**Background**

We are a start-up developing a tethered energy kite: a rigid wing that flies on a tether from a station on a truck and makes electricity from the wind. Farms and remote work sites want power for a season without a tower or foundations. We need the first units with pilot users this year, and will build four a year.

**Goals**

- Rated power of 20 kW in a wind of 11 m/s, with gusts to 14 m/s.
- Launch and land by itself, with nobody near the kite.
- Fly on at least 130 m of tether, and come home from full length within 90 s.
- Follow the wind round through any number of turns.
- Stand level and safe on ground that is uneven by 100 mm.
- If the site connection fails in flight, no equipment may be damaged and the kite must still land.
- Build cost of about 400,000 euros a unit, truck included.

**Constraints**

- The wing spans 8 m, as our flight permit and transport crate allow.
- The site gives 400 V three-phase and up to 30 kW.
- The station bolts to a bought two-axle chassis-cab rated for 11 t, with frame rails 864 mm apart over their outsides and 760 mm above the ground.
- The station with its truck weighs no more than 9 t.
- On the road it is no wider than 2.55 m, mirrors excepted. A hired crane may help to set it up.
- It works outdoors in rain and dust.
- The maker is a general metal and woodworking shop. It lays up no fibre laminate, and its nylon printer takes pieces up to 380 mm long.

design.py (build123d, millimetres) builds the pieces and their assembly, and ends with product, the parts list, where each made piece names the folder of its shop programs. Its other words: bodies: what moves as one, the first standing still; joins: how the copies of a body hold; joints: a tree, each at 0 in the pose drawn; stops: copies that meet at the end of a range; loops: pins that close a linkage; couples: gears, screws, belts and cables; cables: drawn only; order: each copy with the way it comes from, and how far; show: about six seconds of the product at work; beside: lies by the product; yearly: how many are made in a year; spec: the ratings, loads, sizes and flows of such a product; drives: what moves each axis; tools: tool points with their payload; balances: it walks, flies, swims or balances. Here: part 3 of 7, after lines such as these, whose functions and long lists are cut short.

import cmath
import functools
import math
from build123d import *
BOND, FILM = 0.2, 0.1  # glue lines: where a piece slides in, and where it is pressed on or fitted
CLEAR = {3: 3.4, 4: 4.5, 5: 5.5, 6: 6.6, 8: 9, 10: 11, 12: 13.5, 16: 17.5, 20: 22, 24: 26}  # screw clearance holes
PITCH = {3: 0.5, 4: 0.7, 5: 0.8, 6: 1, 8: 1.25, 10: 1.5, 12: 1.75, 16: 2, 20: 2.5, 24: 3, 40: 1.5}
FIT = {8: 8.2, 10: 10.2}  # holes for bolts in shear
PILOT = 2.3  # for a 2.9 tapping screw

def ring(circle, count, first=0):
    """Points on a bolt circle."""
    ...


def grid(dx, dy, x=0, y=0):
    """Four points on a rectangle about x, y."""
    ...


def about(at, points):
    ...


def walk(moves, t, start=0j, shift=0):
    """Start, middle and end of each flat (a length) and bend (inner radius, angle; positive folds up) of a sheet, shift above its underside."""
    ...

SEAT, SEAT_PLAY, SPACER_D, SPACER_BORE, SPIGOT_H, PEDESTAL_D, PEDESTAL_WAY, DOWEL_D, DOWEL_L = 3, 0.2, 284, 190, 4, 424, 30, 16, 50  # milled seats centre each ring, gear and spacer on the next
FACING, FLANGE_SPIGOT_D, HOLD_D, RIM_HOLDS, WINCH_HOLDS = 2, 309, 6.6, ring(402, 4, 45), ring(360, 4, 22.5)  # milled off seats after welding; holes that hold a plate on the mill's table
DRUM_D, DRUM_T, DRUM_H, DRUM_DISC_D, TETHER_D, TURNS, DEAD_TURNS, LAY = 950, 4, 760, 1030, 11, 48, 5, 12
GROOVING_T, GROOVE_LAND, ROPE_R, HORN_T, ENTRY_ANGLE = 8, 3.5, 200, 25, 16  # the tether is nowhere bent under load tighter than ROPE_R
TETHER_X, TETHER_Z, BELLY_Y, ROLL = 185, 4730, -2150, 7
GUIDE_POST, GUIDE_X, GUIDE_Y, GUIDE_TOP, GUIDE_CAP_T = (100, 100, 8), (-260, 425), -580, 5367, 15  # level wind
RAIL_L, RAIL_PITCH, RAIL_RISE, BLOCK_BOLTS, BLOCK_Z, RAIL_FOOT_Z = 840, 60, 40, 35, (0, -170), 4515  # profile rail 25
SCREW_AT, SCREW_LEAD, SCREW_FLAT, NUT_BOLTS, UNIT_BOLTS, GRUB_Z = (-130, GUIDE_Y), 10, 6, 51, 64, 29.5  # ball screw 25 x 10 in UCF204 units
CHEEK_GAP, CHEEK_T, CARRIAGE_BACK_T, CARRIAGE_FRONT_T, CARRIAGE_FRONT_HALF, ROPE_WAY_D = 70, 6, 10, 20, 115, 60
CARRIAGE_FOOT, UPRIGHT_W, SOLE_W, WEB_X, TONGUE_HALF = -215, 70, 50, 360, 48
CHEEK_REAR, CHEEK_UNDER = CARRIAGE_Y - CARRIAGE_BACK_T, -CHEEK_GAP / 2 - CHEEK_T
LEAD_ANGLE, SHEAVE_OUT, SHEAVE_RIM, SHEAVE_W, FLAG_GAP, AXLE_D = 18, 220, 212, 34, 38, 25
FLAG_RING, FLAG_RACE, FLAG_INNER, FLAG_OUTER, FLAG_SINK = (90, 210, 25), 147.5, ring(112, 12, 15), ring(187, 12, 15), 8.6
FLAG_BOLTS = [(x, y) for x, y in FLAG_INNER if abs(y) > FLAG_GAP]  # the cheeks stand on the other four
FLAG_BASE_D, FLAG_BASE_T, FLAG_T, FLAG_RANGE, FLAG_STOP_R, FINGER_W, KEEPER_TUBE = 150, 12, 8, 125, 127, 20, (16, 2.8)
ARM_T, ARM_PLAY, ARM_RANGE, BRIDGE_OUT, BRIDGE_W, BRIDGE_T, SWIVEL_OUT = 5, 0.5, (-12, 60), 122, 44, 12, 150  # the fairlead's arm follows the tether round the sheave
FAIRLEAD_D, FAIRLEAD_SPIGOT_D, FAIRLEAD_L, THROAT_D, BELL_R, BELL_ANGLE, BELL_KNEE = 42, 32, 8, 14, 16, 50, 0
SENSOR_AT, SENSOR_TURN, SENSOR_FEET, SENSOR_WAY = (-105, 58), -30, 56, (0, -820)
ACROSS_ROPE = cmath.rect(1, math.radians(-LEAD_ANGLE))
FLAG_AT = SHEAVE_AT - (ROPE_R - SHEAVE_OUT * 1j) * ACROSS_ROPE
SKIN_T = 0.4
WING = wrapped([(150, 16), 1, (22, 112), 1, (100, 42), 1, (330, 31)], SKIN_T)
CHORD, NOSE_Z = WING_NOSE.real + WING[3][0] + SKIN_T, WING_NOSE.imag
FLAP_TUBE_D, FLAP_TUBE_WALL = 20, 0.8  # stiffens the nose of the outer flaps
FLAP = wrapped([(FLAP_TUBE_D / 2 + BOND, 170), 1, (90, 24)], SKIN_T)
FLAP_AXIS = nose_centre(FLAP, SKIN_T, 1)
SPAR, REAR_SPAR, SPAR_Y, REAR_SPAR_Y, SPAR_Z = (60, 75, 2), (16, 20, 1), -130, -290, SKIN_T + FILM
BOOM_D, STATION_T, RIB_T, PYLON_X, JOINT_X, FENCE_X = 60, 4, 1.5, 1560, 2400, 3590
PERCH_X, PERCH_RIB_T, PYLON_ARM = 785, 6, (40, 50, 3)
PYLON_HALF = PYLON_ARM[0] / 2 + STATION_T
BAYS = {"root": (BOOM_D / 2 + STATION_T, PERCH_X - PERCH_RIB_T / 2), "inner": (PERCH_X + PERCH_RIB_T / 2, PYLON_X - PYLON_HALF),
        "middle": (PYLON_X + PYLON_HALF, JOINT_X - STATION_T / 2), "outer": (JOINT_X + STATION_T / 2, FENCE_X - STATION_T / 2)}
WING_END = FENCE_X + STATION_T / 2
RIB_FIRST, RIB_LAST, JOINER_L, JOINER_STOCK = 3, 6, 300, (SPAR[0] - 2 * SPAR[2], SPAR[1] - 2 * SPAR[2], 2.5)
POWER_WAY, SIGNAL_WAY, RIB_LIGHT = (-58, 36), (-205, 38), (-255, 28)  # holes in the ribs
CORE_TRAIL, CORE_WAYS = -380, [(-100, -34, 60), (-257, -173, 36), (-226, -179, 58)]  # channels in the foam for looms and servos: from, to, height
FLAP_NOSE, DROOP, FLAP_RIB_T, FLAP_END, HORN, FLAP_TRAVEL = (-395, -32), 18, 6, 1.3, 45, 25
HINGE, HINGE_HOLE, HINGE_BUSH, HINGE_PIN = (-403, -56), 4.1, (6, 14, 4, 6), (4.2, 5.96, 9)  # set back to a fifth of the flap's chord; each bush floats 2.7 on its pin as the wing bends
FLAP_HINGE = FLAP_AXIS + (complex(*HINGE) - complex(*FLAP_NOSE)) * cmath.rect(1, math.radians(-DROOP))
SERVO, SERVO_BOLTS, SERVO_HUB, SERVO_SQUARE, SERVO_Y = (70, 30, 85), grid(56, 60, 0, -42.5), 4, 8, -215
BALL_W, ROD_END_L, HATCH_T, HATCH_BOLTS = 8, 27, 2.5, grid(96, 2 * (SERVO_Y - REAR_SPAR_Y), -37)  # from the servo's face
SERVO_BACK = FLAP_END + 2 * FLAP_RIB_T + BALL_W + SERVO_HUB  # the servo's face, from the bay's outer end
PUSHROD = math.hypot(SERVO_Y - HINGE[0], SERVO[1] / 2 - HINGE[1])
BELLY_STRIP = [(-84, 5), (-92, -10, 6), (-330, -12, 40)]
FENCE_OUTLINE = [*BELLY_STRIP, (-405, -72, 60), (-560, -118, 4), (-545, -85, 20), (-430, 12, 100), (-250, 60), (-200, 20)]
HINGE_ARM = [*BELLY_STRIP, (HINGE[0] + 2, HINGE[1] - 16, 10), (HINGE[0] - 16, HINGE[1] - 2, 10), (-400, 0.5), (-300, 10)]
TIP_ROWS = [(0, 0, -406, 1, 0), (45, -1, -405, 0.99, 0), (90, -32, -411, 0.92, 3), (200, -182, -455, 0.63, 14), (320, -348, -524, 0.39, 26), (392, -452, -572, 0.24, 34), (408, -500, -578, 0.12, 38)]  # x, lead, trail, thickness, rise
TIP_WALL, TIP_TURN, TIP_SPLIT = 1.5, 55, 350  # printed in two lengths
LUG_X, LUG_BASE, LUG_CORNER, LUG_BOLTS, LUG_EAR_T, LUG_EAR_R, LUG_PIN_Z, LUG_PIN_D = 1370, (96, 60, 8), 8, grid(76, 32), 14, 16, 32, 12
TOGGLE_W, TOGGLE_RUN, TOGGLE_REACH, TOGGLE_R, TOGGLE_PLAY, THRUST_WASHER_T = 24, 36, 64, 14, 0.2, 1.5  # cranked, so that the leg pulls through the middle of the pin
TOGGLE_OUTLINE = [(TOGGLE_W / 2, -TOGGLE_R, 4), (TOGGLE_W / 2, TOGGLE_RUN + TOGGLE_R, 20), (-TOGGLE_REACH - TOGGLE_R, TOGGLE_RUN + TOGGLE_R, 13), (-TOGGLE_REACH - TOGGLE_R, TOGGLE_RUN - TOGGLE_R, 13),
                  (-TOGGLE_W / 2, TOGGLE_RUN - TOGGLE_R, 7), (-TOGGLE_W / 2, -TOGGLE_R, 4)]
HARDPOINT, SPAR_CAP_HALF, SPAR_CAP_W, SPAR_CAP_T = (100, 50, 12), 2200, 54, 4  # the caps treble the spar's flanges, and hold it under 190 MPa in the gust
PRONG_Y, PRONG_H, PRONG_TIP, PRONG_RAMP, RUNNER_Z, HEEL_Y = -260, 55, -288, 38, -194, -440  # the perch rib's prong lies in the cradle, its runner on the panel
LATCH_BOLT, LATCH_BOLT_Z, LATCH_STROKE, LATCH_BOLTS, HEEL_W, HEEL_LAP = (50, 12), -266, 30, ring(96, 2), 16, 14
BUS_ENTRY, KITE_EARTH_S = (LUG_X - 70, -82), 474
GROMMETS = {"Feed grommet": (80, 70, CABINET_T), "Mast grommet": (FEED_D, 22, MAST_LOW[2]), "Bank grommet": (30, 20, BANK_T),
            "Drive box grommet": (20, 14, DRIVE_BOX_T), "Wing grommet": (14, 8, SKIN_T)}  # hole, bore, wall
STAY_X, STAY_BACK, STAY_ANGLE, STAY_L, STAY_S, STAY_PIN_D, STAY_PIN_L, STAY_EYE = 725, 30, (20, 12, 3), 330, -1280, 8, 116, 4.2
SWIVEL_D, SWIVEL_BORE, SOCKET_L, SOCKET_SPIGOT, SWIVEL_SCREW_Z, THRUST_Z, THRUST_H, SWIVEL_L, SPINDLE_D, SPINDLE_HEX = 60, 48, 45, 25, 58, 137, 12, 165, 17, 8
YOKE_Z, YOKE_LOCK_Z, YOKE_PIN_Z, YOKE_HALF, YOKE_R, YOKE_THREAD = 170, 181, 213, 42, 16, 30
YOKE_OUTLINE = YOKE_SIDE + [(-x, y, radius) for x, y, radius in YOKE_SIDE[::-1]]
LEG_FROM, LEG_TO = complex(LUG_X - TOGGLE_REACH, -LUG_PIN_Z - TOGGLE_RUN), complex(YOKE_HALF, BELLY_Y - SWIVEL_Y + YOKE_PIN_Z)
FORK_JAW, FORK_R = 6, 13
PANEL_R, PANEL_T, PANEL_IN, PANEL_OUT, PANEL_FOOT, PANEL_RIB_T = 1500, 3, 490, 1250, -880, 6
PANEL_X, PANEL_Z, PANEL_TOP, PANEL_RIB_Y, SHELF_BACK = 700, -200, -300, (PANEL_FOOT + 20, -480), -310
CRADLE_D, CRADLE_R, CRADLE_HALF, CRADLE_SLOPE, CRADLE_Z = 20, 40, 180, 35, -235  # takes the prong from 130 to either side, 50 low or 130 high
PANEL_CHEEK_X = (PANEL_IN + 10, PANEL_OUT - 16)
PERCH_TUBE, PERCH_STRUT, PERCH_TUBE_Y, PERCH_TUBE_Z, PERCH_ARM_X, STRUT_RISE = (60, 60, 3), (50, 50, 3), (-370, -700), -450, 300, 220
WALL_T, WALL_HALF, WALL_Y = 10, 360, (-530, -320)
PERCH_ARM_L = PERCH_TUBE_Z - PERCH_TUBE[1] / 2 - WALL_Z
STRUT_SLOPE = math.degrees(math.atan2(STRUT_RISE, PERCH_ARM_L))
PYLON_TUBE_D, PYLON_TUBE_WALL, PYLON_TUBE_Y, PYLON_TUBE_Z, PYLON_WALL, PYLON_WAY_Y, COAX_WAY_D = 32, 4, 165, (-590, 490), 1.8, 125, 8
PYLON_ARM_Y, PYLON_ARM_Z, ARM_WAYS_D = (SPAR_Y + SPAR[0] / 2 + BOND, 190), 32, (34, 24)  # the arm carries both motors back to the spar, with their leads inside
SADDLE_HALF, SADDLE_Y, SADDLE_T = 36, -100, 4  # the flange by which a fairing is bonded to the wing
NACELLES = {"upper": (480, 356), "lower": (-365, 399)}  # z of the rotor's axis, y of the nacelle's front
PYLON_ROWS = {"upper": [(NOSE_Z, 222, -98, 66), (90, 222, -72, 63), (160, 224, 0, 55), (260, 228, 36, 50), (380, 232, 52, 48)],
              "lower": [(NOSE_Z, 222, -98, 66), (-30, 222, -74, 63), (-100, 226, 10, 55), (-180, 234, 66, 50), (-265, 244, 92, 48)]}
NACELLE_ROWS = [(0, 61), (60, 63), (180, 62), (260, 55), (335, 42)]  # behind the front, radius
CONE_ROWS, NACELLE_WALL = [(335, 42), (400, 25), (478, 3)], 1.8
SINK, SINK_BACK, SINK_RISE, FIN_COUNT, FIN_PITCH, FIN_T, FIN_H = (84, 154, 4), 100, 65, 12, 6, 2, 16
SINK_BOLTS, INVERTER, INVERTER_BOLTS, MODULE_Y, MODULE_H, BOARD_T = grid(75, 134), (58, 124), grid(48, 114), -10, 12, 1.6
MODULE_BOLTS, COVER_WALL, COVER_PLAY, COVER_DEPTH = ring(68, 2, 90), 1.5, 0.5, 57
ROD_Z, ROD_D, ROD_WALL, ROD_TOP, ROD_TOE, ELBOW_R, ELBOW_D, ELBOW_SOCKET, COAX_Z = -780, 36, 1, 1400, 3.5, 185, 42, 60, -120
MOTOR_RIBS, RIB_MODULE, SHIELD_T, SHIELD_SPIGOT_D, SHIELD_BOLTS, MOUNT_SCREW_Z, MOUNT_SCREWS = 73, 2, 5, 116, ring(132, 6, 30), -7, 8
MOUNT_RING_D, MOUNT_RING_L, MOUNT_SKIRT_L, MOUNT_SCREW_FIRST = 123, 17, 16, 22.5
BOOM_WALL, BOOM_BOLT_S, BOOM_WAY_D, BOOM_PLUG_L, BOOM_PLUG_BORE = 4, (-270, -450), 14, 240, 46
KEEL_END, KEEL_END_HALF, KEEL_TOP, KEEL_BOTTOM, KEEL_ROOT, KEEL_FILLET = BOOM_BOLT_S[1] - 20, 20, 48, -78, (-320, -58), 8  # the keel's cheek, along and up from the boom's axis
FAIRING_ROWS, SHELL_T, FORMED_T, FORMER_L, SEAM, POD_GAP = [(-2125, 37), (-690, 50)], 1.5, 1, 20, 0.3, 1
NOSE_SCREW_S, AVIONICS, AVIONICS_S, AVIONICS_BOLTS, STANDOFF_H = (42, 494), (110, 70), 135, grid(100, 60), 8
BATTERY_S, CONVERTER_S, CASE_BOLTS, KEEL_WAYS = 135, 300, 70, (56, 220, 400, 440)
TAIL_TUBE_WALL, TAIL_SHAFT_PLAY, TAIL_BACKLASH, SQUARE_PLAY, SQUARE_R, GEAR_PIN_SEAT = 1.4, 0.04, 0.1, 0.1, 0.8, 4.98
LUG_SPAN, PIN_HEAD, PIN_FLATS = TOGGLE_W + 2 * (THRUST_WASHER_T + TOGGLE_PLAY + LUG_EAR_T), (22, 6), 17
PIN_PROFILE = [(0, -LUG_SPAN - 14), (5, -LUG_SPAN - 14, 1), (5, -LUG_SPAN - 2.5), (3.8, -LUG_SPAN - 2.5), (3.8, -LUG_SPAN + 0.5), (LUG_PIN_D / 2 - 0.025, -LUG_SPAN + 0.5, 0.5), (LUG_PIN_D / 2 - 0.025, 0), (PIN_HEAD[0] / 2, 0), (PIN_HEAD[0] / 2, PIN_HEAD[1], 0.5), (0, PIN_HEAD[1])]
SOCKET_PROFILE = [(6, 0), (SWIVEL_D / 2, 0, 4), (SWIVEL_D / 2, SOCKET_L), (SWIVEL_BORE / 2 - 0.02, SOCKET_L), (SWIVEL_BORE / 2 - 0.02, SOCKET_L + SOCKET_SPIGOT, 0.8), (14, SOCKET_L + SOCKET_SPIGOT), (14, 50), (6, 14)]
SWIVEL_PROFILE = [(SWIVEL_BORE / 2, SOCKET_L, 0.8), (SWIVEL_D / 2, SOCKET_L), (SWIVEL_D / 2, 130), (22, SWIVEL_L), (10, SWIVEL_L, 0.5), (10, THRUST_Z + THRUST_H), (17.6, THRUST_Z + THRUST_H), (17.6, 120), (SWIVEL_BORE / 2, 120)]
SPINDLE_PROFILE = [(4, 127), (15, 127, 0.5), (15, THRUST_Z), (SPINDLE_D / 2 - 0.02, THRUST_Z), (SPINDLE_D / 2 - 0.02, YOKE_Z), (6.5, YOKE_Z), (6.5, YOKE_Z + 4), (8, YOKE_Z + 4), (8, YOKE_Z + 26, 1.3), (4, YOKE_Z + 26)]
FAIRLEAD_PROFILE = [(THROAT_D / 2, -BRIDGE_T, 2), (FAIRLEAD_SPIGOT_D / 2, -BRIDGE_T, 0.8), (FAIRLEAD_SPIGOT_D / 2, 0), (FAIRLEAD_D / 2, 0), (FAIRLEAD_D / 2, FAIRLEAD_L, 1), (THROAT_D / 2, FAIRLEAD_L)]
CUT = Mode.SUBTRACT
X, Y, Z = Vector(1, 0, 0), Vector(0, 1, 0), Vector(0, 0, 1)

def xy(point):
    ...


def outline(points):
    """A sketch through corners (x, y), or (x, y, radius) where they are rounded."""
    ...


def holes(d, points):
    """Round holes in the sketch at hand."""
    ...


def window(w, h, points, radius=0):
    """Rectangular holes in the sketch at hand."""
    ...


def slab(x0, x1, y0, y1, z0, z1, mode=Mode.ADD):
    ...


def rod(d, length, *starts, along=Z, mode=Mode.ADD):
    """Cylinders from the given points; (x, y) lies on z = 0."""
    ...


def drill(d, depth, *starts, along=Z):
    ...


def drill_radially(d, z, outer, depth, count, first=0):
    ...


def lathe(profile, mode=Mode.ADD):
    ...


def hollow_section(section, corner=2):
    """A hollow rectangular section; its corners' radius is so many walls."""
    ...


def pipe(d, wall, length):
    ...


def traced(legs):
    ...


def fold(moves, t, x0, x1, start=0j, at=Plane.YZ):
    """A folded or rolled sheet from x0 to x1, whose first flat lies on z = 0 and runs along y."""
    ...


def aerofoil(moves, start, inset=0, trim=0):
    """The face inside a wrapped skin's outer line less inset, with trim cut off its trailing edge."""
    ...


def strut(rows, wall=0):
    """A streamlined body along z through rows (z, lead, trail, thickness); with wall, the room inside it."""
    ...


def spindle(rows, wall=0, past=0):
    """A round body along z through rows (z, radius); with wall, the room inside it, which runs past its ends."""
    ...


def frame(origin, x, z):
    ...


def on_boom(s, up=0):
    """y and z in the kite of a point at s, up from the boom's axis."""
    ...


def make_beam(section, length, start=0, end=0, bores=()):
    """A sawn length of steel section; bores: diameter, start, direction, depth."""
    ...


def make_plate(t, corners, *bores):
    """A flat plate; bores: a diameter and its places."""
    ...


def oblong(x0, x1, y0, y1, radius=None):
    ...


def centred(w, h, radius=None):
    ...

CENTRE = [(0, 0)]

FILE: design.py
def make_ball_nut():
    with BuildPart() as part:
        lathe([(12.55, -12), (31, -12), (31, 0), (20, 0), (20, 60, 1), (12.55, 60)])
        drill(CLEAR[6], 12, *ring(NUT_BOLTS, 4, 45), along=-Z)
    return part.part


def make_flange_unit():
    with BuildPart() as part:
        extrude(outline(centred(86, 86, 11)), 12)
        lathe([(0, 0), (33, 0), (30, 25), (0, 25)])
        lathe([(0, 0), (15.1, 0), (15.1, 4), (19.1, 10), (19.1, 19), (15.1, 25), (0, 25)], CUT)
        drill(12, 12, *grid(UNIT_BOLTS, UNIT_BOLTS))
    return part.part


def make_flange_insert():
    with BuildPart() as part:
        lathe([(10, 2), (15, 2), (15, 4), (19, 10), (19, 19), (15, 25), (15, 34), (10, 34)])
        drill(6, 8, (16, 0, GRUB_Z), along=-X)
    return part.part


CARRIAGE_X, CARRIAGE_TOP = (GUIDE_X[0] - UPRIGHT_W / 2, GUIDE_X[1] + UPRIGHT_W / 2), GUIDE_TOP - TETHER_Z - TURNS * LAY
FRONT_LEFT = (CHEEK_REAR - (FLAG_AT + CARRIAGE_FRONT_T * 1j * ACROSS_ROPE).imag) / ACROSS_ROPE.imag  # where the carriage's front meets its back


def behind_front(across):
    """x and y of a point on the rear face of the carriage's front."""
    return xy(FLAG_AT + (across + CARRIAGE_FRONT_T * 1j) * ACROSS_ROPE)


def carriage_nose():
    """The front edge of cheeks and sole, from right to left."""
    (left, right), corner = CARRIAGE_X, behind_front(CARRIAGE_FRONT_HALF)
    return [(right, CHEEK_REAR), (right, CHEEK_REAR - SOLE_W, 10), corner, behind_front(FRONT_LEFT)]

def make_carriage_cheek():
    (x, y), left, (inner_left, inner_right) = SCREW_AT, CARRIAGE_X[0], (GUIDE_X[0] + 60, GUIDE_X[1] - 60)
    tongue = [(inner_left, CHEEK_REAR), (inner_left, y + 45, 20), (x + TONGUE_HALF, y + 45, 20), (x + TONGUE_HALF, y - 10, 10), (inner_right, y - 10, 10), (inner_right, CHEEK_REAR)]
    corners = [(left, CHEEK_REAR), *tongue, *carriage_nose(), (0, CHEEK_REAR - SOLE_W, 20), (left, CHEEK_REAR - SOLE_W, 10)]
    return make_plate(CHEEK_T, corners, (41, [SCREW_AT]), (6, about(SCREW_AT, ring(NUT_BOLTS, 4, 45))))


BLOCK_SEATS, BACK_HOLDS, FRONT_HOLDS = [(x - UPRIGHT_W / 2 - 6, x + UPRIGHT_W / 2 + 6) for x in GUIDE_X], grid(480, 110, sum(GUIDE_X) / 2, -130), [(-100, -170), (80, -170), (85, 85)]
BLOCK_SCREWS = [p for x in GUIDE_X for z in BLOCK_Z for p in grid(BLOCK_BOLTS, BLOCK_BOLTS, x, z)]


def make_carriage_blank():
    (left, right), top = CARRIAGE_X, CARRIAGE_TOP
    notch = [(right - UPRIGHT_W, top), (right - UPRIGHT_W, CHEEK_UNDER, 5), (left + UPRIGHT_W, CHEEK_UNDER, 5), (left + UPRIGHT_W, top)]
    return make_plate(CARRIAGE_BACK_T + FACING, [(left, CARRIAGE_FOOT), (right, CARRIAGE_FOOT), (right, top), *notch, (left, top)], (CLEAR[6], BLOCK_SCREWS), (HOLD_D, BACK_HOLDS))


def make_carriage_back():
    """With all line out its two uprights meet the guide cap, which takes the kite's lift off the ball screw."""
    with BuildPart() as part:
        add(Pos(0, 0, -FACING) * make_carriage_blank())
        for x0, x1 in BLOCK_SEATS:
            slab(x0, x1, CARRIAGE_FOOT, CARRIAGE_TOP, -FACING, 0, CUT)
    return part.part


def make_carriage_sole():
    return make_plate(CHEEK_T, carriage_nose())


def make_carriage_web():
    x, y = behind_front(0)
    return make_plate(CHEEK_T, oblong(y + (WEB_X - x) * ACROSS_ROPE.imag / ACROSS_ROPE.real, CHEEK_REAR, CARRIAGE_FOOT + CHEEK_T, CHEEK_UNDER))


def make_carriage_rib():
    return make_plate(CHEEK_T, oblong(CHEEK_REAR - SOLE_W + 10, SCREW_AT[1] + 25, -CHEEK_GAP / 2, CHEEK_GAP / 2))


FINGER_TURN = math.degrees(math.asin((FINGER_W + KEEPER_TUBE[0]) / 2 / FLAG_STOP_R))
FLAG_STOPS = [ring(2 * FLAG_STOP_R, 1, 180 + turn)[0] for turn in (-FINGER_TURN, FLAG_RANGE + FINGER_TURN)]
FLAG_ROOT = FLAG_RING[2] + FLAG_BASE_T
KEEPER_AT = (ROPE_R - SHEAVE_RIM - 2 - KEEPER_TUBE[0] / 2, SHEAVE_OUT - 8)
ARM_INSIDE = FLAG_GAP / 2 + FLAG_T + ARM_PLAY
AXLE_HALF = ARM_INSIDE + ARM_T + ARM_PLAY


def make_carriage_front():
    half, top = CARRIAGE_FRONT_HALF, CHEEK_GAP / 2 + CHEEK_T
    corners = [(FRONT_LEFT, CARRIAGE_FOOT), (half, CARRIAGE_FOOT), (half, half, 60), (-90, half, 40), (FRONT_LEFT, top)]
    with BuildPart() as part:
        add(make_plate(CARRIAGE_FRONT_T + FACING, corners, (ROPE_WAY_D, CENTRE), (8, FLAG_OUTER), (10, FLAG_STOPS), (HOLD_D, FRONT_HOLDS)))
        drill(FLAG_RING[1] + SEAT_PLAY, FACING, (0, 0, CARRIAGE_FRONT_T))
    return part.part


def make_flag_ring(outer):
    (bore, d, width), race = FLAG_RING, FLAG_RACE / 2
    track = lambda r, z0, z1: [(r, z1), (r, width / 2 + 7), (r + 7, width / 2), (r, width / 2 - 7), (r, z0)]
    with BuildPart() as part:
        if outer:
            lathe([(d / 2, 0, 1), (d / 2, width - 0.5, 1), *track(race + 0.1, 0, width - 0.5)])
            drill(CLEAR[8], width, *FLAG_OUTER)
            drill(14, FLAG_SINK, *lifted(FLAG_OUTER, width), along=-Z)
        else:
            lathe([(bore / 2, 0.5, 1), (bore / 2, width, 1), *track(race - 0.1, 0.5, width)])
            drill(8, width, *FLAG_INNER)
    return part.part


def make_flag_base():
    """Its finger lies on a stop at each end of the swing."""
    with BuildPart() as part:
        with BuildSketch():
            Circle(FLAG_BASE_D / 2)
            add(outline(oblong(-FLAG_STOP_R - 12, 0, -FINGER_W / 2, FINGER_W / 2, 4)))
            holes(ROPE_WAY_D, CENTRE)
            holes(CLEAR[8], FLAG_BOLTS)
        extrude(amount=FLAG_BASE_T)
    return part.part


def make_flag_cheek():
    """x runs across the tether toward the sheave's axle, y along it. The cheeks lie 2 beside the rim, wherever the tether is wrapped."""
    axle, foot = (ROPE_R, SHEAVE_OUT), FLAG_BASE_D / 2 - 8
    with BuildPart() as part:
        with BuildSketch():
            with Locations(axle):
                Circle(SHEAVE_RIM)
            add(outline(oblong(-20, ROPE_R + 40, SHEAVE_OUT, SHEAVE_OUT + SHEAVE_RIM)), mode=Mode.INTERSECT)
            add(outline([(-foot, FLAG_ROOT), (foot, FLAG_ROOT), (ROPE_R + 40, SHEAVE_OUT - 25, 30), (ROPE_R + 40, SHEAVE_OUT + 10), (KEEPER_AT[0] - 16, SHEAVE_OUT + 10, 14)]))
            holes(AXLE_D + 0.1, [axle])
            holes(CLEAR[10], [KEEPER_AT])
            holes(110, [(ROPE_R - 70, SHEAVE_OUT + 85)])
        extrude(amount=FLAG_T)
    return part.part


def make_sheave():
    half, root = SHEAVE_W / 2, ROPE_R - TETHER_D / 2 - 0.1
    side = [(26.1, half), (45, half), (55, 7), (root - 22, 7), (root - 10, half), (SHEAVE_RIM, half)]
    with BuildPart() as part:
        lathe([*side, *[(r, -z) for r, z in side[::-1]], (26.1, -5.1), (30.1, -5.1), (30.1, 5.1), (26.1, 5.1)])
        revolve(Plane.XZ * outline([(SHEAVE_RIM + 1, -half + 3), (root, -6.5, 6), (root, 6.5, 6), (SHEAVE_RIM + 1, half - 3)]), Axis.Z, mode=CUT)
    return part.part


def make_sheave_sleeve():
    half = FLAG_GAP / 2
    return make_turned([(AXLE_D / 2 + 0.03, -half), (26, -half), (26, -5), (30, -5), (30, 5), (26, 5), (26, half), (AXLE_D / 2 + 0.03, half)])


def make_load_pin():
    with BuildPart() as part:
        lathe([(0, -AXLE_HALF - 28), (10, -AXLE_HALF - 28, 1), (10, -AXLE_HALF), (AXLE_D / 2, -AXLE_HALF, 0.5), (AXLE_D / 2, AXLE_HALF), (0, AXLE_HALF)])
        hexagon(36, AXLE_HALF, AXLE_HALF + 24)
    return part.part


def make_keeper():
    with BuildPart() as part:
        pipe(*KEEPER_TUBE, FLAG_GAP)
    return part.part


def make_fairlead_arm():
    """x runs from the tether to the axle at the origin, y along the tether."""
    near, far = -ROPE_R + BRIDGE_W / 2, -ROPE_R - BRIDGE_W / 2
    return make_plate(ARM_T, [(10, -38, 24), (40, 14, 24), (near, BRIDGE_OUT), (far, BRIDGE_OUT), (far, BRIDGE_OUT - 28, 10)], (AXLE_D + 0.2, CENTRE), (4, about(SENSOR_AT, ring(SENSOR_FEET, 2, SENSOR_TURN))))


def make_fairlead_bridge():
    return make_plate(BRIDGE_T, centred(BRIDGE_W, 2 * (ARM_INSIDE + ARM_T)), (FAIRLEAD_SPIGOT_D + 2 * BOND, CENTRE))


def make_fairlead():
    """It only steers the arm and the flag; the sheave takes the pull."""
    with BuildPart() as part:
        lathe(FAIRLEAD_PROFILE)
        mouth = THROAT_D / 2 + (FAIRLEAD_L - BELL_KNEE) * math.tan(math.radians(BELL_ANGLE))
        revolve(Plane.XZ * outline([(0, -BRIDGE_T), (THROAT_D / 2, -BRIDGE_T), (THROAT_D / 2, BELL_KNEE, BELL_R), (mouth, FAIRLEAD_L), (0, FAIRLEAD_L)]), Axis.Z, mode=CUT)
    return part.part


# ---- Perch

def panel_back(x):
    """z of a panel's back at x."""
    return PANEL_Z - PANEL_R + math.sqrt((PANEL_R - PANEL_T) ** 2 - (x - PANEL_X) ** 2)


PANEL_ANGLES = [math.degrees(math.asin((x - PANEL_X) / PANEL_R)) for x in (PANEL_IN, PANEL_OUT)]


def make_panel():
    with BuildPart() as part:
        fold([(PANEL_R - PANEL_T, PANEL_ANGLES[1] - PANEL_ANGLES[0])], PANEL_T, 0, PANEL_TOP - PANEL_FOOT)
    return part.part


def panel_rib(*back):
    """A sketch that lies against the panel's back between its cheeks, and runs through the corners back."""
    x0, x1 = PANEL_CHEEK_X[0] + PANEL_RIB_T, PANEL_CHEEK_X[1]
    front = [(x, panel_back(x)) for x in (x0, (x0 + x1) / 2, x1)]
    with BuildSketch() as sketch:
        with BuildLine():
            ThreePointArc(*front)
            Polyline(front[2], (x1, front[2][1] - 50), *back, (x0, front[0][1] - 70), front[0])
        make_face()
    return sketch.sketch


def make_panel_rib():
    with BuildPart() as part:
        extrude(panel_rib(), PANEL_RIB_T, dir=Z)
    return part.part


LATCH_AT, LATCH_NOSE = (PERCH_X, LATCH_BOLT_Z), PRONG_Y - 3 - PANEL_TOP + PANEL_RIB_T


def make_perch_shelf():
    with BuildPart() as part:
        with BuildSketch():
            add(panel_rib((PERCH_X + CRADLE_HALF, SHELF_BACK), (PERCH_X - CRADLE_HALF, SHELF_BACK)))
            window(LATCH_BOLT[0] + 13, LATCH_BOLT[1] + 11, [LATCH_AT], 3)
            holes(CLEAR[8], about(LATCH_AT, LATCH_BOLTS))
        extrude(amount=PANEL_RIB_T, dir=Z)
    return part.part


def cradle_line():
    """The corners of the cradle's centre line, from its feet on the shelf."""
    slope = math.radians(CRADLE_SLOPE)
    low = PRONG_Y - BOND - CRADLE_D / 2 - PANEL_TOP - CRADLE_R * (1 / math.cos(slope) - 1)
    peak = low + CRADLE_HALF * math.tan(slope)
    return [(-CRADLE_HALF, 0), (-CRADLE_HALF, peak), (0, low), (CRADLE_HALF, peak), (CRADLE_HALF, 0)]


def make_perch_cradle():
    """A smooth V; its peaks stay 45 under the bridle."""
    with BuildPart() as part:
        with BuildLine() as line:
            FilletPolyline(*cradle_line(), radius=CRADLE_R)
        with BuildSketch(Plane.XZ):
            with Locations((-CRADLE_HALF, 0)):
                Circle(CRADLE_D / 2)
        sweep(path=line.line)
    return part.part


def make_perch_lock():
    w, t = LATCH_BOLT
    with BuildPart() as part:
        extrude(outline(centred(120, 44, 6)), -10)
        extrude(outline(centred(w + 16, 44, 6)), -120)
        extrude(outline(centred(w + 12, t + 10, 3)), LATCH_NOSE)
        slab(-w / 2 - 0.1, w / 2 + 0.1, -t / 2 - 0.1, t / 2 + 0.1, -80, LATCH_NOSE, CUT)
        slab(-w / 2 - 0.1, w / 2 + 0.1, -t / 2 - 5.1, t / 2 + 5.1, -80, -70 + LATCH_STROKE, CUT)
        drill(CLEAR[8], 10, *LATCH_BOLTS, along=-Z)
    return part.part


def make_perch_lock_bolt():
    w, t = LATCH_BOLT
    with BuildPart() as part:
        extrude(Plane.YZ * outline([(-t / 2 - 5, -80), (t / 2 + 5, -80), (t / 2 + 5, -70), (t / 2, -70), (t / 2, LATCH_NOSE - 8), (t / 2 - 3, LATCH_NOSE), (3 - t / 2, LATCH_NOSE), (-t / 2, LATCH_NOSE - 8), (-t / 2, -70), (-t / 2 - 5, -70)]), w / 2, both=True)
    return part.part


def make_panel_cheek(x):
    edge, back = min(panel_back(x), panel_back(x + PANEL_RIB_T)), PERCH_TUBE_Z - 55
    with BuildPart() as part:
        with BuildSketch():
            add(outline([(PANEL_FOOT, edge), (PANEL_TOP, edge), (PANEL_TOP, back, 30), (PERCH_TUBE_Y[1] - 60, back, 30), (PANEL_FOOT, edge - 80, 20)]))
            window(*PERCH_TUBE[:2], [(y, PERCH_TUBE_Z) for y in PERCH_TUBE_Y], 2 * PERCH_TUBE[2] - 1)
        extrude(amount=PANEL_RIB_T)
    return part.part


def make_perch_tube():
    return make_beam(PERCH_TUBE, 2 * PANEL_OUT)


def make_perch_arm():
    return make_beam(PERCH_TUBE, PERCH_ARM_L)


def make_perch_strut():
    return make_beam(PERCH_STRUT, math.hypot(PERCH_ARM_L, STRUT_RISE), STRUT_SLOPE, STRUT_SLOPE)


def make_perch_wall():
    return make_plate(WALL_T, oblong(-WALL_HALF, WALL_HALF, *WALL_Y, 15))


# ---- Wing

def bay_length(bay):
    return BAYS[bay][1] - BAYS[bay][0]


def rib_places(bay):
    return BAYS[bay][0] + RIB_FIRST, BAYS[bay][1] - RIB_LAST


def hatch_screws(bay):
    return [(BAYS[bay][1] - SERVO_BACK + x, SERVO_Y + y) for x, y in HATCH_BOLTS]


def make_wing_skin(bay, side):
    """It is sprung open at its seam to go on, and bagged down on to core, ribs and spars while the glue sets."""
    x0, x1 = BAYS[bay]
    face = x1 - SERVO_BACK
    with BuildPart() as part:
        fold(WING, SKIN_T, x0, x1, -CHORD)
        with BuildSketch():
            add(outline(oblong(face - SERVO[2] - 3, x1 - 9, SERVO_Y - 40, SERVO_Y + 40, 2)))
            with Locations(*hatch_screws(bay)):
                Circle(CLEAR[3] / 2)
            if bay == "inner":
                for d, points in ((CLEAR[8], about((LUG_X, SPAR_Y), LUG_BOLTS)), (GROMMETS["Wing grommet"][0], [BUS_ENTRY])):
                    with Locations(*points):
                        Circle(d / 2)
        extrude(amount=SKIN_T, mode=CUT)
    return part.part if side > 0 else mirror(part.part, Plane.YZ)


def core_channels():
    """From, to and height of each channel in a core's belly."""
    return [(y - w / 2 - BOND, y + w / 2 + BOND, SPAR_Z + h + FILM) for (w, h, _), y in ((SPAR, SPAR_Y), (REAR_SPAR, REAR_SPAR_Y))] + CORE_WAYS


def core_section():
    with BuildSketch() as sketch:
        add(aerofoil(WING, -CHORD, SKIN_T + BOND, 20))
        for y0, y1, height in [(-CHORD, CORE_TRAIL, 50), *core_channels()]:
            add(outline(oblong(y0, y1, -1, height)), mode=CUT)
    return sketch.sketch


def core_length(bay):
    first, last = rib_places(bay)
    return last - first - RIB_T - 2 * FILM


def make_wing_core(bay):
    """Rigid PVC foam of 60 kg/m3. Bonded on it, the skin wrinkles at 230 MPa, and bears 110 at the rated pull and 175 in the gust."""
    with BuildPart() as part:
        extrude(Plane.YZ * core_section(), core_length(bay), dir=X)
    return part.part


def spar_ways():
    """Holes for both spars and the looms, in the rib or station plate at hand."""
    for (w, h, _), y in ((SPAR, SPAR_Y), (REAR_SPAR, REAR_SPAR_Y)):
        window(w + 2 * BOND, h + 2 * BOND, [(y, SPAR_Z + h / 2 + FILM - BOND)])
    holes(48, [POWER_WAY])
    holes(52, [SIGNAL_WAY])
    holes(34, [RIB_LIGHT])


def make_wing_rib():
    with BuildPart() as part:
        with BuildSketch():
            add(aerofoil(WING, -CHORD, SKIN_T + BOND, 20))
            spar_ways()
        extrude(amount=RIB_T)
    return part.part


def station(*wings):
    """A station plate's sketch: the wing's section, what stands out of it, and the ways through it."""
    with BuildSketch() as sketch:
        add(aerofoil(WING, -CHORD))
        for corners in wings:
            add(outline(corners))
        spar_ways()
        holes(HINGE_HOLE, [HINGE])
    return sketch.sketch


def make_fence():
    with BuildPart() as part:
        extrude(station(FENCE_OUTLINE), STATION_T)
    return part.part


def make_pylon_root():
    with BuildPart() as part:
        extrude(station(HINGE_ARM), STATION_T)
    return part.part


def make_pylon_filler():
    """Closes the wing between a pylon's two root plates."""
    half, front = PYLON_ARM[0] / 2 - FILM, SPAR_Y + SPAR[0] / 2 - 1
    with BuildPart() as part:
        extrude(Plane.YZ * aerofoil(WING, -CHORD, 0, 2), half, both=True)
        for side in (-1, 1):
            extrude(Plane.YZ.offset(side * SHELL_T / 2) * aerofoil(WING, -CHORD, SHELL_T, 30), half, dir=side * X, mode=CUT)
        with BuildSketch(Plane.YZ) as ways:
            Rectangle(2 * CHORD, 200)
            spar_ways()
            for (w, _, _), y in ((SPAR, SPAR_Y), (REAR_SPAR, REAR_SPAR_Y)):
                window(w + 2 * BOND, 2 * SHELL_T, [(y, 0)])
            window(200, 200, [(front + 100, 0)])
        extrude(ways.sketch, half, both=True, mode=Mode.INTERSECT)
    return part.part


def make_perch_rib():
    """The station between the two inboard flaps. Its prong rides up the cradle on a ramp, and has a notch for the lock's bolt."""
    top, (z0, z1) = PRONG_Y + PRONG_H, (LATCH_BOLT_Z + side * (LATCH_BOLT[1] / 2 + 1) for side in (-1, 1))
    notch = [(PRONG_Y, z0), (PRONG_Y + LATCH_STROKE, z0, 3), (PRONG_Y + LATCH_STROKE, z1, 3), (PRONG_Y, z1)]
    prong = [(top, RUNNER_Z, 60), (top, PRONG_TIP - PRONG_RAMP, 4), (PRONG_Y, PRONG_TIP, 10), *notch, (PRONG_Y, RUNNER_Z, 8)]
    with BuildPart() as part:
        with BuildSketch():
            add(station([*BELLY_STRIP[:2], (-160, -12, 20), *prong, (HEEL_Y, RUNNER_Z, 5), (HEEL_Y, RUNNER_Z + 30, 10), *HINGE_ARM[-3:]]))
            add(outline([(-202, -20, 8), (-376, -20, 15), (-408, RUNNER_Z + 30, 15), (-242, RUNNER_Z + 30, 15)]), mode=CUT)
        extrude(amount=PERCH_RIB_T)
    return part.part


def along_boom(s, points):
    return [on_boom(s + ds, up) for ds, up in points]


def make_keel():
    """Its cheek deepens from the boom's rear bolt and wraps the main spar, which takes the tail's moment."""
    cheek = [on_boom(0, -38), (*on_boom(-100, KEEL_BOTTOM), 60), on_boom(-230, KEEL_BOTTOM), on_boom(*KEEL_ROOT), (*on_boom(KEEL_END, -KEEL_END_HALF), 10),
             (*on_boom(KEEL_END, KEEL_END_HALF), 10), (*on_boom(KEEL_ROOT[0], KEEL_TOP), 100), (*on_boom(-80, KEEL_TOP), 100), on_boom(0, 38)]
    rail = [on_boom(-40, -26), on_boom(0, -38), on_boom(200, -38), on_boom(380, -18), on_boom(500, -18), on_boom(500, 18), on_boom(380, 18), on_boom(200, 38), on_boom(-40, 38)]
    with BuildPart() as part:
        with BuildSketch() as plate:
            add(station(HINGE_ARM, cheek, rail))
            fillet(plate.vertices().sort_by_distance((*on_boom(*KEEL_ROOT), 0))[0], KEEL_FILLET)
            holes(FIT[8], [on_boom(s) for s in BOOM_BOLT_S])
            holes(3, along_boom(AVIONICS_S, AVIONICS_BOLTS))
            holes(CLEAR[4], [on_boom(s + ds) for s in (BATTERY_S, CONVERTER_S) for ds in (-CASE_BOLTS / 2, CASE_BOLTS / 2)])
            holes(24, [on_boom(s) for s in KEEL_WAYS])
            holes(CLEAR[6], [on_boom(KITE_EARTH_S)])
        extrude(amount=STATION_T)
    return part.part


def make_keel_filler():
    """Closes the wing between the keel plates."""
    with BuildPart() as part:
        with BuildSketch(Plane.YZ):
            add(aerofoil(WING, -CHORD, 0, 2))
            window(CHORD, 200, [(REAR_SPAR_Y - REAR_SPAR[0] / 2 - BOND + CHORD / 2, 0)])
            add(outline([(-304, 1.5), (-385, 1.5), (-385, 6), (-304, 36)]), mode=CUT)
        extrude(amount=BOOM_D / 2 - FILM, both=True)
    return part.part


def spar(section, x0, x1, bores):
    """A spar along x, with holes (diameter, places) in its belly wall."""
    with BuildPart() as part:
        extrude(Plane.YZ.offset(x0) * hollow_section(section, 0), x1 - x0)
        for d, points in bores:
            drill(d, section[2], *[(x, y, -section[1] / 2) for x, y in points])
    return part.part


def spar_pilots(y, *bays):
    return [(x, at - y) for bay in bays for x, at in hatch_screws(bay) if abs(at - y) < 20]


def both_sides(points):
    return [(side * x, y) for side in (-1, 1) for x, y in points]


LUG_HOLES = both_sides(about((LUG_X, 0), LUG_BOLTS))


def make_centre_spar():
    return spar(SPAR, -JOINT_X, JOINT_X, [(PILOT, both_sides(spar_pilots(SPAR_Y, "root", "inner", "middle"))), (CLEAR[8], LUG_HOLES)])


def make_outer_spar(side):
    return spar(SPAR, *sorted((side * JOINT_X, side * WING_END)), [(PILOT, [(side * x, y) for x, y in spar_pilots(SPAR_Y, "outer")])])


def make_rear_spar():
    return spar(REAR_SPAR, 0, WING_END, [(PILOT, spar_pilots(REAR_SPAR_Y, *BAYS))])


def make_spar_joiner():
    """Bonded in both spars; its holes clear the hatch's screws."""
    w, h, wall = JOINER_STOCK
    screws = both_sides([(x - JOINT_X, y) for x, y in spar_pilots(SPAR_Y, "middle")])
    return spar((w - 2 * FILM, h - 2 * FILM, wall - FILM), -JOINER_L / 2, JOINER_L / 2, [(CLEAR[4], screws)])


def make_spar_cap(drilled):
    """Both caps are laid in wet, and pressed on to the flanges by an air hose between them."""
    bores = [(CLEAR[8], LUG_HOLES), (CLEAR[4], both_sides(spar_pilots(SPAR_Y, "root", "inner")))]
    return make_plate(SPAR_CAP_T, centred(2 * SPAR_CAP_HALF, SPAR_CAP_W), *bores * drilled)


def make_hardpoint():
    w, d, h = HARDPOINT
    with BuildPart() as part:
        slab(-w / 2, w / 2, -d / 2, d / 2, 0, h)
        drill(8, h, *LUG_BOLTS)
    return part.part


@functools.cache
def tip_section():
    """Points round the wing's section, from the trailing edge along the belly and back over the top."""
    line = Wire(traced(walk(WING, SKIN_T, -CHORD)))
    nose = min((k / 400 for k in range(401)), key=lambda u: -line.position_at(u).X)
    runs = [nose * (1 - (1 - k / 14) ** 1.8) for k in range(14)] + [nose + (1 - nose) * (k / 14) ** 1.6 for k in range(15)]
    return [line.position_at(u) for u in runs], runs


def tip_body(rows, wall=0):
    points, runs = tip_section()
    height, wires = max(p.Y for p in points), []
    for x, lead, trail, thick, rise in rows:
        chord = lead - trail - 12 * wall
        ring_ = [Vector(x, lead - 3 * wall + p.X * chord / CHORD, rise + wall + p.Y * (thick - 2 * wall / height)) for p in points]
        ring_[-1] += Z * (0 if wall else 0.5)
        wires.append(Wire([Edge.make_spline(ring_, parameters=runs), Edge.make_line(ring_[-1], ring_[0])]))
    return Solid.make_loft(wires)


def make_tip(side, outer):
    """A raked tip lies along x as it is printed."""
    room = tip_body(TIP_ROWS, TIP_WALL).split(Plane.YZ.offset(3)).split(Plane.YZ.offset(TIP_ROWS[-2][0] - 5), Keep.BOTTOM)
    with BuildPart() as part:
        add(tip_body(TIP_ROWS), rotation=(0, 0, TIP_TURN))
        with BuildPart(mode=CUT):
            add(room, rotation=(0, 0, TIP_TURN))
            slab(TIP_SPLIT - 2, TIP_SPLIT + 2, -400, 400, -10, 100, CUT)
        drill(20, 12, (TIP_SPLIT - 6, -45, 32), along=X)
        drill(40, 10, Vector(-2, -130, 40).rotate(Axis.Z, TIP_TURN), along=X.rotate(Axis.Z, TIP_TURN))
        split(bisect_by=Plane.YZ.offset(TIP_SPLIT), keep=Keep.TOP if outer else Keep.BOTTOM)
    return part.part if side > 0 else mirror(part.part, Plane.YZ)


def make_stay_anchor():
    w, h, t = STAY_ANGLE
    with BuildPart() as part:
        extrude(Plane.YZ * outline([(0, 0), (w, 0), (w, t), (t, t), (t, h), (0, h)]), STAY_L / 2, both=True)
        drill(STAY_EYE, t, (0, 0, 7), along=Y)
    return part.part


# ---- Flaps and their servos

def make_flap_skin(bay):
    with BuildPart() as part:
        fold(FLAP, SKIN_T, 0, bay_length(bay) - 2 * (FLAP_END + FLAP_RIB_T))
    return part.part


def make_flap_tube():
    with BuildPart() as part:
        pipe(FLAP_TUBE_D, FLAP_TUBE_WALL, bay_length("outer") - 2 * (FLAP_END + 2 * FLAP_RIB_T + 1))
    return part.part


def make_flap_rib():
    with BuildPart() as part:
        with BuildSketch():
            add(aerofoil(FLAP, 0j, SKIN_T + BOND, 25))
            holes(12, [xy(FLAP_AXIS - 22 * k) for k in (0, 1)])
        extrude(amount=FLAP_RIB_T)
    return part.part


def make_flap_end(horn):
    """A flap's end plate, with the lug for its hinge bush and, at the servo's end, the horn."""
    down = cmath.rect(1, math.radians(-90 - DROOP))
    reach, half = (HORN + 8, 7) if horn else (13, 12)
    with BuildPart() as part:
        with BuildSketch():
            add(aerofoil(FLAP, 0j, 0, 25))
            add(outline([(FLAP_HINGE.real + 19, 5), (FLAP_HINGE.real - 19, 5), (*xy(FLAP_HINGE + down * (reach - half * 1j)), half - 2), (*xy(FLAP_HINGE + down * (reach + half * 1j)), half - 2)]))
            holes(HINGE_BUSH[1], [xy(FLAP_HINGE)])
            if horn:
                holes(5, [xy(FLAP_HINGE + down * HORN)])
        extrude(amount=FLAP_RIB_T)
    return part.part


def make_hinge_pin():
    return make_ring(*HINGE_PIN)


def make_hinge_bush():
    _, d, width, _ = HINGE_BUSH
    with BuildPart() as part:
        rod(d + 0.03, width, (0, 0, -width / 2))
        Sphere(5.05, mode=CUT)
    return part.part

def make_hinge_ball():
    bore, _, _, width = HINGE_BUSH
    with BuildPart() as part:
        Sphere(5)
        slab(-6, 6, -6, 6, -width / 2, width / 2, Mode.INTERSECT)
        drill(bore, width, (0, 0, -width / 2))
    return part.part


def make_bush(bore, d, length, flange, lip):
    with BuildPart() as part:
        lathe([(bore / 2, -length), (d / 2, -length, 0.3), (d / 2, 0), (flange / 2, 0), (flange / 2, lip), (bore / 2, lip)])
    return part.part


def make_ring(bore, d, width):
    with BuildPart() as part:
        pipe(d, (d - bore) / 2, width)
    return part.part


def make_servo_case():
    w, t, length = SERVO
    with BuildPart() as part:
        extrude(outline(centred(w, t, 3)), -length)
        drill(12.1, 12, along=-Z)
        drill(4, t, *[(x, -t / 2, z) for x, z in SERVO_BOLTS], along=Y)
    return part.part


def make_servo_output():
    with BuildPart() as part:
        rod(12, 11.9 + SERVO_HUB, (0, 0, -11.9))
        extrude(Pos(0, 0, SERVO_HUB) * outline(centred(SERVO_SQUARE, SERVO_SQUARE, 1)), 5.5)
        drill(5, 14, (0, 0, SERVO_HUB + 5.5), along=-Z)
    return part.part


def make_servo_arm():
    with BuildPart() as part:
        with BuildSketch():
            add(outline([(-12, -12, 10), (12, -12, 10), (7, HORN + 8, 6), (-7, HORN + 8, 6)]))
            window(SERVO_SQUARE + SQUARE_PLAY, SERVO_SQUARE + SQUARE_PLAY, CENTRE)
            holes(5, [(0, HORN)])
        extrude(amount=FLAP_RIB_T)
    return part.part


def make_hatch():
    with BuildPart() as part:
        with BuildSketch():
            add(outline(oblong(-SERVO[2] - 6.5, SERVO_BACK - 2, -84, 84, 6)))
            window(FLAP_RIB_T + 3, 44, [(SERVO_HUB + FLAP_RIB_T / 2, 0)], 2)
            holes(CLEAR[3], HATCH_BOLTS)
            holes(CLEAR[4], [(z, x) for x, z in SERVO_BOLTS])
        extrude(amount=HATCH_T)
    return part.part


def make_rod_end():
    """The bore runs along z, the shank along x."""
    with BuildPart() as part:
        rod(16, 6, (0, 0, -3))
        rod(7.8, ROD_END_L - 6.5, (6.5, 0, 0), along=X)
        Sphere(5.6, mode=CUT)
        drill(5, 12, (ROD_END_L, 0, 0), along=-X)
    return part.part


def make_rod_end_ball():
    with BuildPart() as part:
        Sphere(5.55)
        slab(-6, 6, -6, 6, -BALL_W / 2, BALL_W / 2, Mode.INTERSECT)
        drill(5.05, BALL_W, (0, 0, -BALL_W / 2))
    return part.part


PUSHROD_L = 5 * round((PUSHROD - 2 * ROD_END_L + 20) / 5)


def make_threaded_rod(d, length):
    with BuildPart() as part:
        rod(d, length, along=-Z)
    return part.part


# ---- Bridle and swivel

def make_bridle_lug():
    w, d, h = LUG_BASE
    with BuildPart() as part:
        extrude(outline(centred(w, d, LUG_CORNER)), h)
        for x in (-LUG_SPAN / 2, LUG_SPAN / 2 - LUG_EAR_T):
            with BuildSketch(Plane.YZ.offset(x)):
                add(outline(oblong(-LUG_EAR_R, LUG_EAR_R, h, LUG_PIN_Z)))
                with Locations((0, LUG_PIN_Z)):
                    Circle(LUG_EAR_R)
            extrude(amount=LUG_EAR_T)
        drill(CLEAR[8], h, *LUG_BOLTS)
        drill(LUG_PIN_D, w, (-w / 2, 0, LUG_PIN_Z), along=X)
    return part.part


def make_toggle():
    with BuildPart() as part:
        with BuildSketch():
            add(outline(TOGGLE_OUTLINE))
            holes(FIT[10], [(-TOGGLE_REACH, TOGGLE_RUN)])
        extrude(amount=TOGGLE_W / 2, both=True)
        drill(LUG_PIN_D, TOGGLE_W, (-TOGGLE_W / 2, 0, 0), along=X)
    return part.part


def make_turned(profile):
    with BuildPart() as part:
        lathe(profile)
    return part.part


def make_bridle_pin():
    with BuildPart() as part:
        lathe(PIN_PROFILE)
        for side in (-1, 1):
            slab(side * PIN_FLATS / 2, side * PIN_HEAD[0], -PIN_HEAD[0], PIN_HEAD[0], 1, PIN_HEAD[1], CUT)
    return part.part


def make_perch_heel():
    """A shoe on the perch rib's runner. It slides down the panel as the kite settles, and keeps the tail off the mast."""
    sole = PANEL_Z - PANEL_R + math.sqrt(PANEL_R**2 - (PERCH_X - HEEL_W / 2 - PANEL_X) ** 2)
    with BuildPart() as part:
        extrude(Plane.YZ * outline([(HEEL_Y - 4, RUNNER_Z + HEEL_LAP), (HEEL_Y - 4, sole, 8), (PRONG_Y - 12, sole, 4), (PRONG_Y - 12, RUNNER_Z + HEEL_LAP)]), HEEL_W / 2, both=True)
        slab(-PERCH_RIB_T / 2 - BOND, PERCH_RIB_T / 2 + BOND, HEEL_Y - BOND, PRONG_Y, RUNNER_Z - FILM, 0, CUT)
    return part.part


def make_bridle_leg():
    """Rope with a fork at each end; the pins run along z."""
    length, half = abs(LEG_TO - LEG_FROM), TOGGLE_W / 2 + BOND
    with BuildPart() as part:
        for x, way in ((0, 1), (length, -1)):
            with BuildSketch(Plane.XY.offset(-half - FORK_JAW)):
                with Locations((x + way * 12, 0)):
                    SlotOverall(24 + 2 * FORK_R, 2 * FORK_R)
            extrude(amount=2 * (half + FORK_JAW))
            slab(x - way * FORK_R, x + way * 25, -FORK_R, FORK_R, -half, half, CUT)
            rod(16, 70, (x + way * 30, 0, 0), along=way * X)
            drill(FIT[10], 60, (x, 0, -30))
        rod(10, length - 100, (50, 0, 0), along=X)
    return part.part


def make_yoke():
    with BuildPart() as part:
        with BuildSketch():
            add(outline(YOKE_OUTLINE))
            holes(FIT[10], both_sides([(YOKE_HALF, YOKE_PIN_Z)]))
        extrude(amount=TOGGLE_W / 2, both=True)
        drill(16, YOKE_THREAD, (0, YOKE_Z, 0), along=Y)
        drill(5, 16, (0, YOKE_LOCK_Z, 0), along=X)
        drill(16 - PITCH[16], YOKE_PIN_Z + YOKE_R - YOKE_Z, (0, YOKE_Z, 0), along=Y)
    return part.part


def make_tether_socket():
    with BuildPart() as part:
        lathe(SOCKET_PROFILE)
        drill_radially(8, SWIVEL_SCREW_Z, SWIVEL_D / 2, 20, 4)
    return part.part


def make_swivel_housing():
    with BuildPart() as part:
        lathe(SWIVEL_PROFILE)
        drill_radially(FIT[8], SWIVEL_SCREW_Z, SWIVEL_D / 2 + 1, 12, 4)
    return part.part


def make_swivel_spindle():
    """A hexagon key in its bore holds it while the yoke is tightened."""
    with BuildPart() as part:
        lathe(SPINDLE_PROFILE)
        hexagon(SPINDLE_HEX + FILM, THRUST_Z - 10, YOKE_Z + YOKE_THREAD, CUT)
    return part.part


def make_swivel_seal():
    seat = (16 - PITCH[16]) / 2
    return make_turned([(3.5, -10), (seat, -10, 0.5), (seat, 0), (seat + 3, 0), (seat + 3, 2), (5, 12), (3.5, 12)])


def make_swivel_slip_ring_case():
    return make_turned([(0, 76), (SWIVEL_BORE / 2 - 0.05, 76), (SWIVEL_BORE / 2 - 0.05, 120), (8.05, 120), (8.05, 90), (0, 90)])


def make_swivel_slip_ring_rotor():
    return make_turned([(0, 90.1), (8, 90.1), (8, 126), (3.95, 126), (3.95, 145), (0, 145)])


# ---- Pylons and nacelles

def make_pylon_tube():
    with BuildPart() as part:
        pipe(PYLON_TUBE_D, PYLON_TUBE_WALL, PYLON_TUBE_Z[1] - PYLON_TUBE_Z[0])
        drill(COAX_WAY_D, 5, (0, -PYLON_TUBE_D / 2, COAX_Z - PYLON_TUBE_Z[0]), along=Y)
    return part.part


def make_pylon_arm():
    (y0, y1), (w, h, _) = PYLON_ARM_Y, PYLON_ARM
    with BuildPart() as part:
        extrude(Plane.XZ.offset(-y1) * hollow_section(PYLON_ARM, 0), y1 - y0)
        drill(PYLON_TUBE_D + BOND, h, (0, PYLON_TUBE_Y, -h / 2))
        drill(ARM_WAYS_D[0], w, (-w / 2, POWER_WAY[0], 0), along=X)
        drill(ARM_WAYS_D[1], h, (0, PYLON_WAY_Y, -h / 2))
    return part.part


def wing_room(gap=BOND):
    """The wing and a gap round it."""
    return Solid.extrude(Plane.YZ.offset(-200) * aerofoil(WING, -CHORD, -gap), 400 * X)


def make_pylon_fairing(which):
    rows, (w, h, _) = PYLON_ROWS[which], PYLON_ARM
    end, way = rows[-1][0], math.copysign(1, rows[-1][0])
    half = Solid.make_box(2 * SADDLE_HALF, 300, 100, Plane((-SADDLE_HALF, SADDLE_Y, NOSE_Z - 50 + 50 * way)))
    blend = Solid.extrude((Plane.XZ.offset(40) * Pos(0, PYLON_ARM_Z) * outline(centred(w + 5, h + 5, 3))).face(), 120 * Y)
    with BuildPart() as part:
        add(strut(rows))
        add([wing_room(BOND + SADDLE_T) & half, blend & half])
        add(strut([(rows[0][0] - way, *rows[0][1:]), *rows[1:-1], (end - 3 * way, *rows[-1][1:])], PYLON_WALL), mode=CUT)
        add(wing_room(), mode=CUT)
        slab(-w / 2 - BOND, w / 2 + BOND, PYLON_ARM_Y[0], PYLON_ARM_Y[1] + BOND, PYLON_ARM_Z - h / 2 - BOND, PYLON_ARM_Z + h / 2 + BOND, CUT)
        for side in (-1, 1):
            slab(side * (w / 2 - BOND), side * (PYLON_HALF + BOND), SADDLE_Y, BELLY_STRIP[0][0], -20, 0, CUT)
        drill(PYLON_TUBE_D + 2 * BOND, 5, (0, PYLON_TUBE_Y, end), along=-way * Z)
        drill(18, 5, (0, PYLON_WAY_Y, end), along=-way * Z)
    return part.part


def nacelle_frame(which):
    """z forward along the rotor's axis, y away from the wing."""
    z, front = NACELLES[which]
    return frame((0, front, z), -math.copysign(1, z) * X, Y)


def sink_frame(which):
    z, front = NACELLES[which]
    out = Z if which == "upper" else X
    return frame(Vector(0, front - SINK_BACK, z) + out * SINK_RISE, Y.cross(out), out)


def cover_outline(grow):
    """The inside of the inverter's cover, grown by so much."""
    return outline(centred(INVERTER[0] + 2 * (COVER_PLAY + grow), INVERTER[1] + 2 * (COVER_PLAY + grow), 2 + grow))


def make_nacelle(which):
    z, (end, lead, trail, thick) = NACELLES[which][0], PYLON_ROWS[which][-1]
    way, axis, pad = math.copysign(1, z), nacelle_frame(which), sink_frame(which)
    stub = [(end, lead, trail, thick), (z - way * 76, lead + 5, trail - 1, thick + 3), (z - way * 56, lead + 22, trail - 2, thick + 16), (z - way * 30, lead + 40, trail, thick + 42)]
    rows, seat = [(-s, r) for s, r in NACELLE_ROWS], MOUNT_RING_L + MOUNT_SKIRT_L
    with BuildPart() as part:
        add(axis * spindle(rows))
        add(strut(stub))
        add(pad * Solid.extrude(outline(centred(SINK[0] + 2, SINK[1] + 2, 4)).face(), -30 * Z))
        add(axis * spindle([(-seat, rows[0][1] + 1.2), *rows[1:-1], (rows[-1][0] + 3, rows[-1][1] + 0.6)], NACELLE_WALL), mode=CUT)
        add(axis * spindle([(1, SHIELD_SPIGOT_D / 2 + BOND), (-seat - 1, SHIELD_SPIGOT_D / 2 + BOND)]), mode=CUT)
        add(axis * spindle([(1, MOUNT_RING_D), (-MOUNT_RING_L, MOUNT_RING_D)]), mode=CUT)
        add(axis * spindle([(-330, 32), (-340, 32)]), mode=CUT)
        add(strut([(end + 3 * way, *stub[0][1:]), *stub[1:3], (z - way * 26, *stub[3][1:])], NACELLE_WALL), mode=CUT)
        through = which == "lower"
        rod(PYLON_TUBE_D + 5, 100 + (66 if through else 59), (0, PYLON_TUBE_Y, end), along=way * Z)
        drill(PYLON_TUBE_D + 2 * BOND, 170 if through else PYLON_TUBE_Z[1] - end, (0, PYLON_TUBE_Y, end), along=way * Z)
        drill(18, 5, (0, PYLON_WAY_Y, end), along=way * Z)
        add(pad * Solid.extrude(cover_outline(COVER_WALL + 0.5).face(), -32 * Z), mode=CUT)
        add([pad * Solid.make_cylinder(PILOT / 2, 9, Plane((x, y, 0), z_dir=-Z)) for x, y in SINK_BOLTS], mode=CUT)
    return part.part
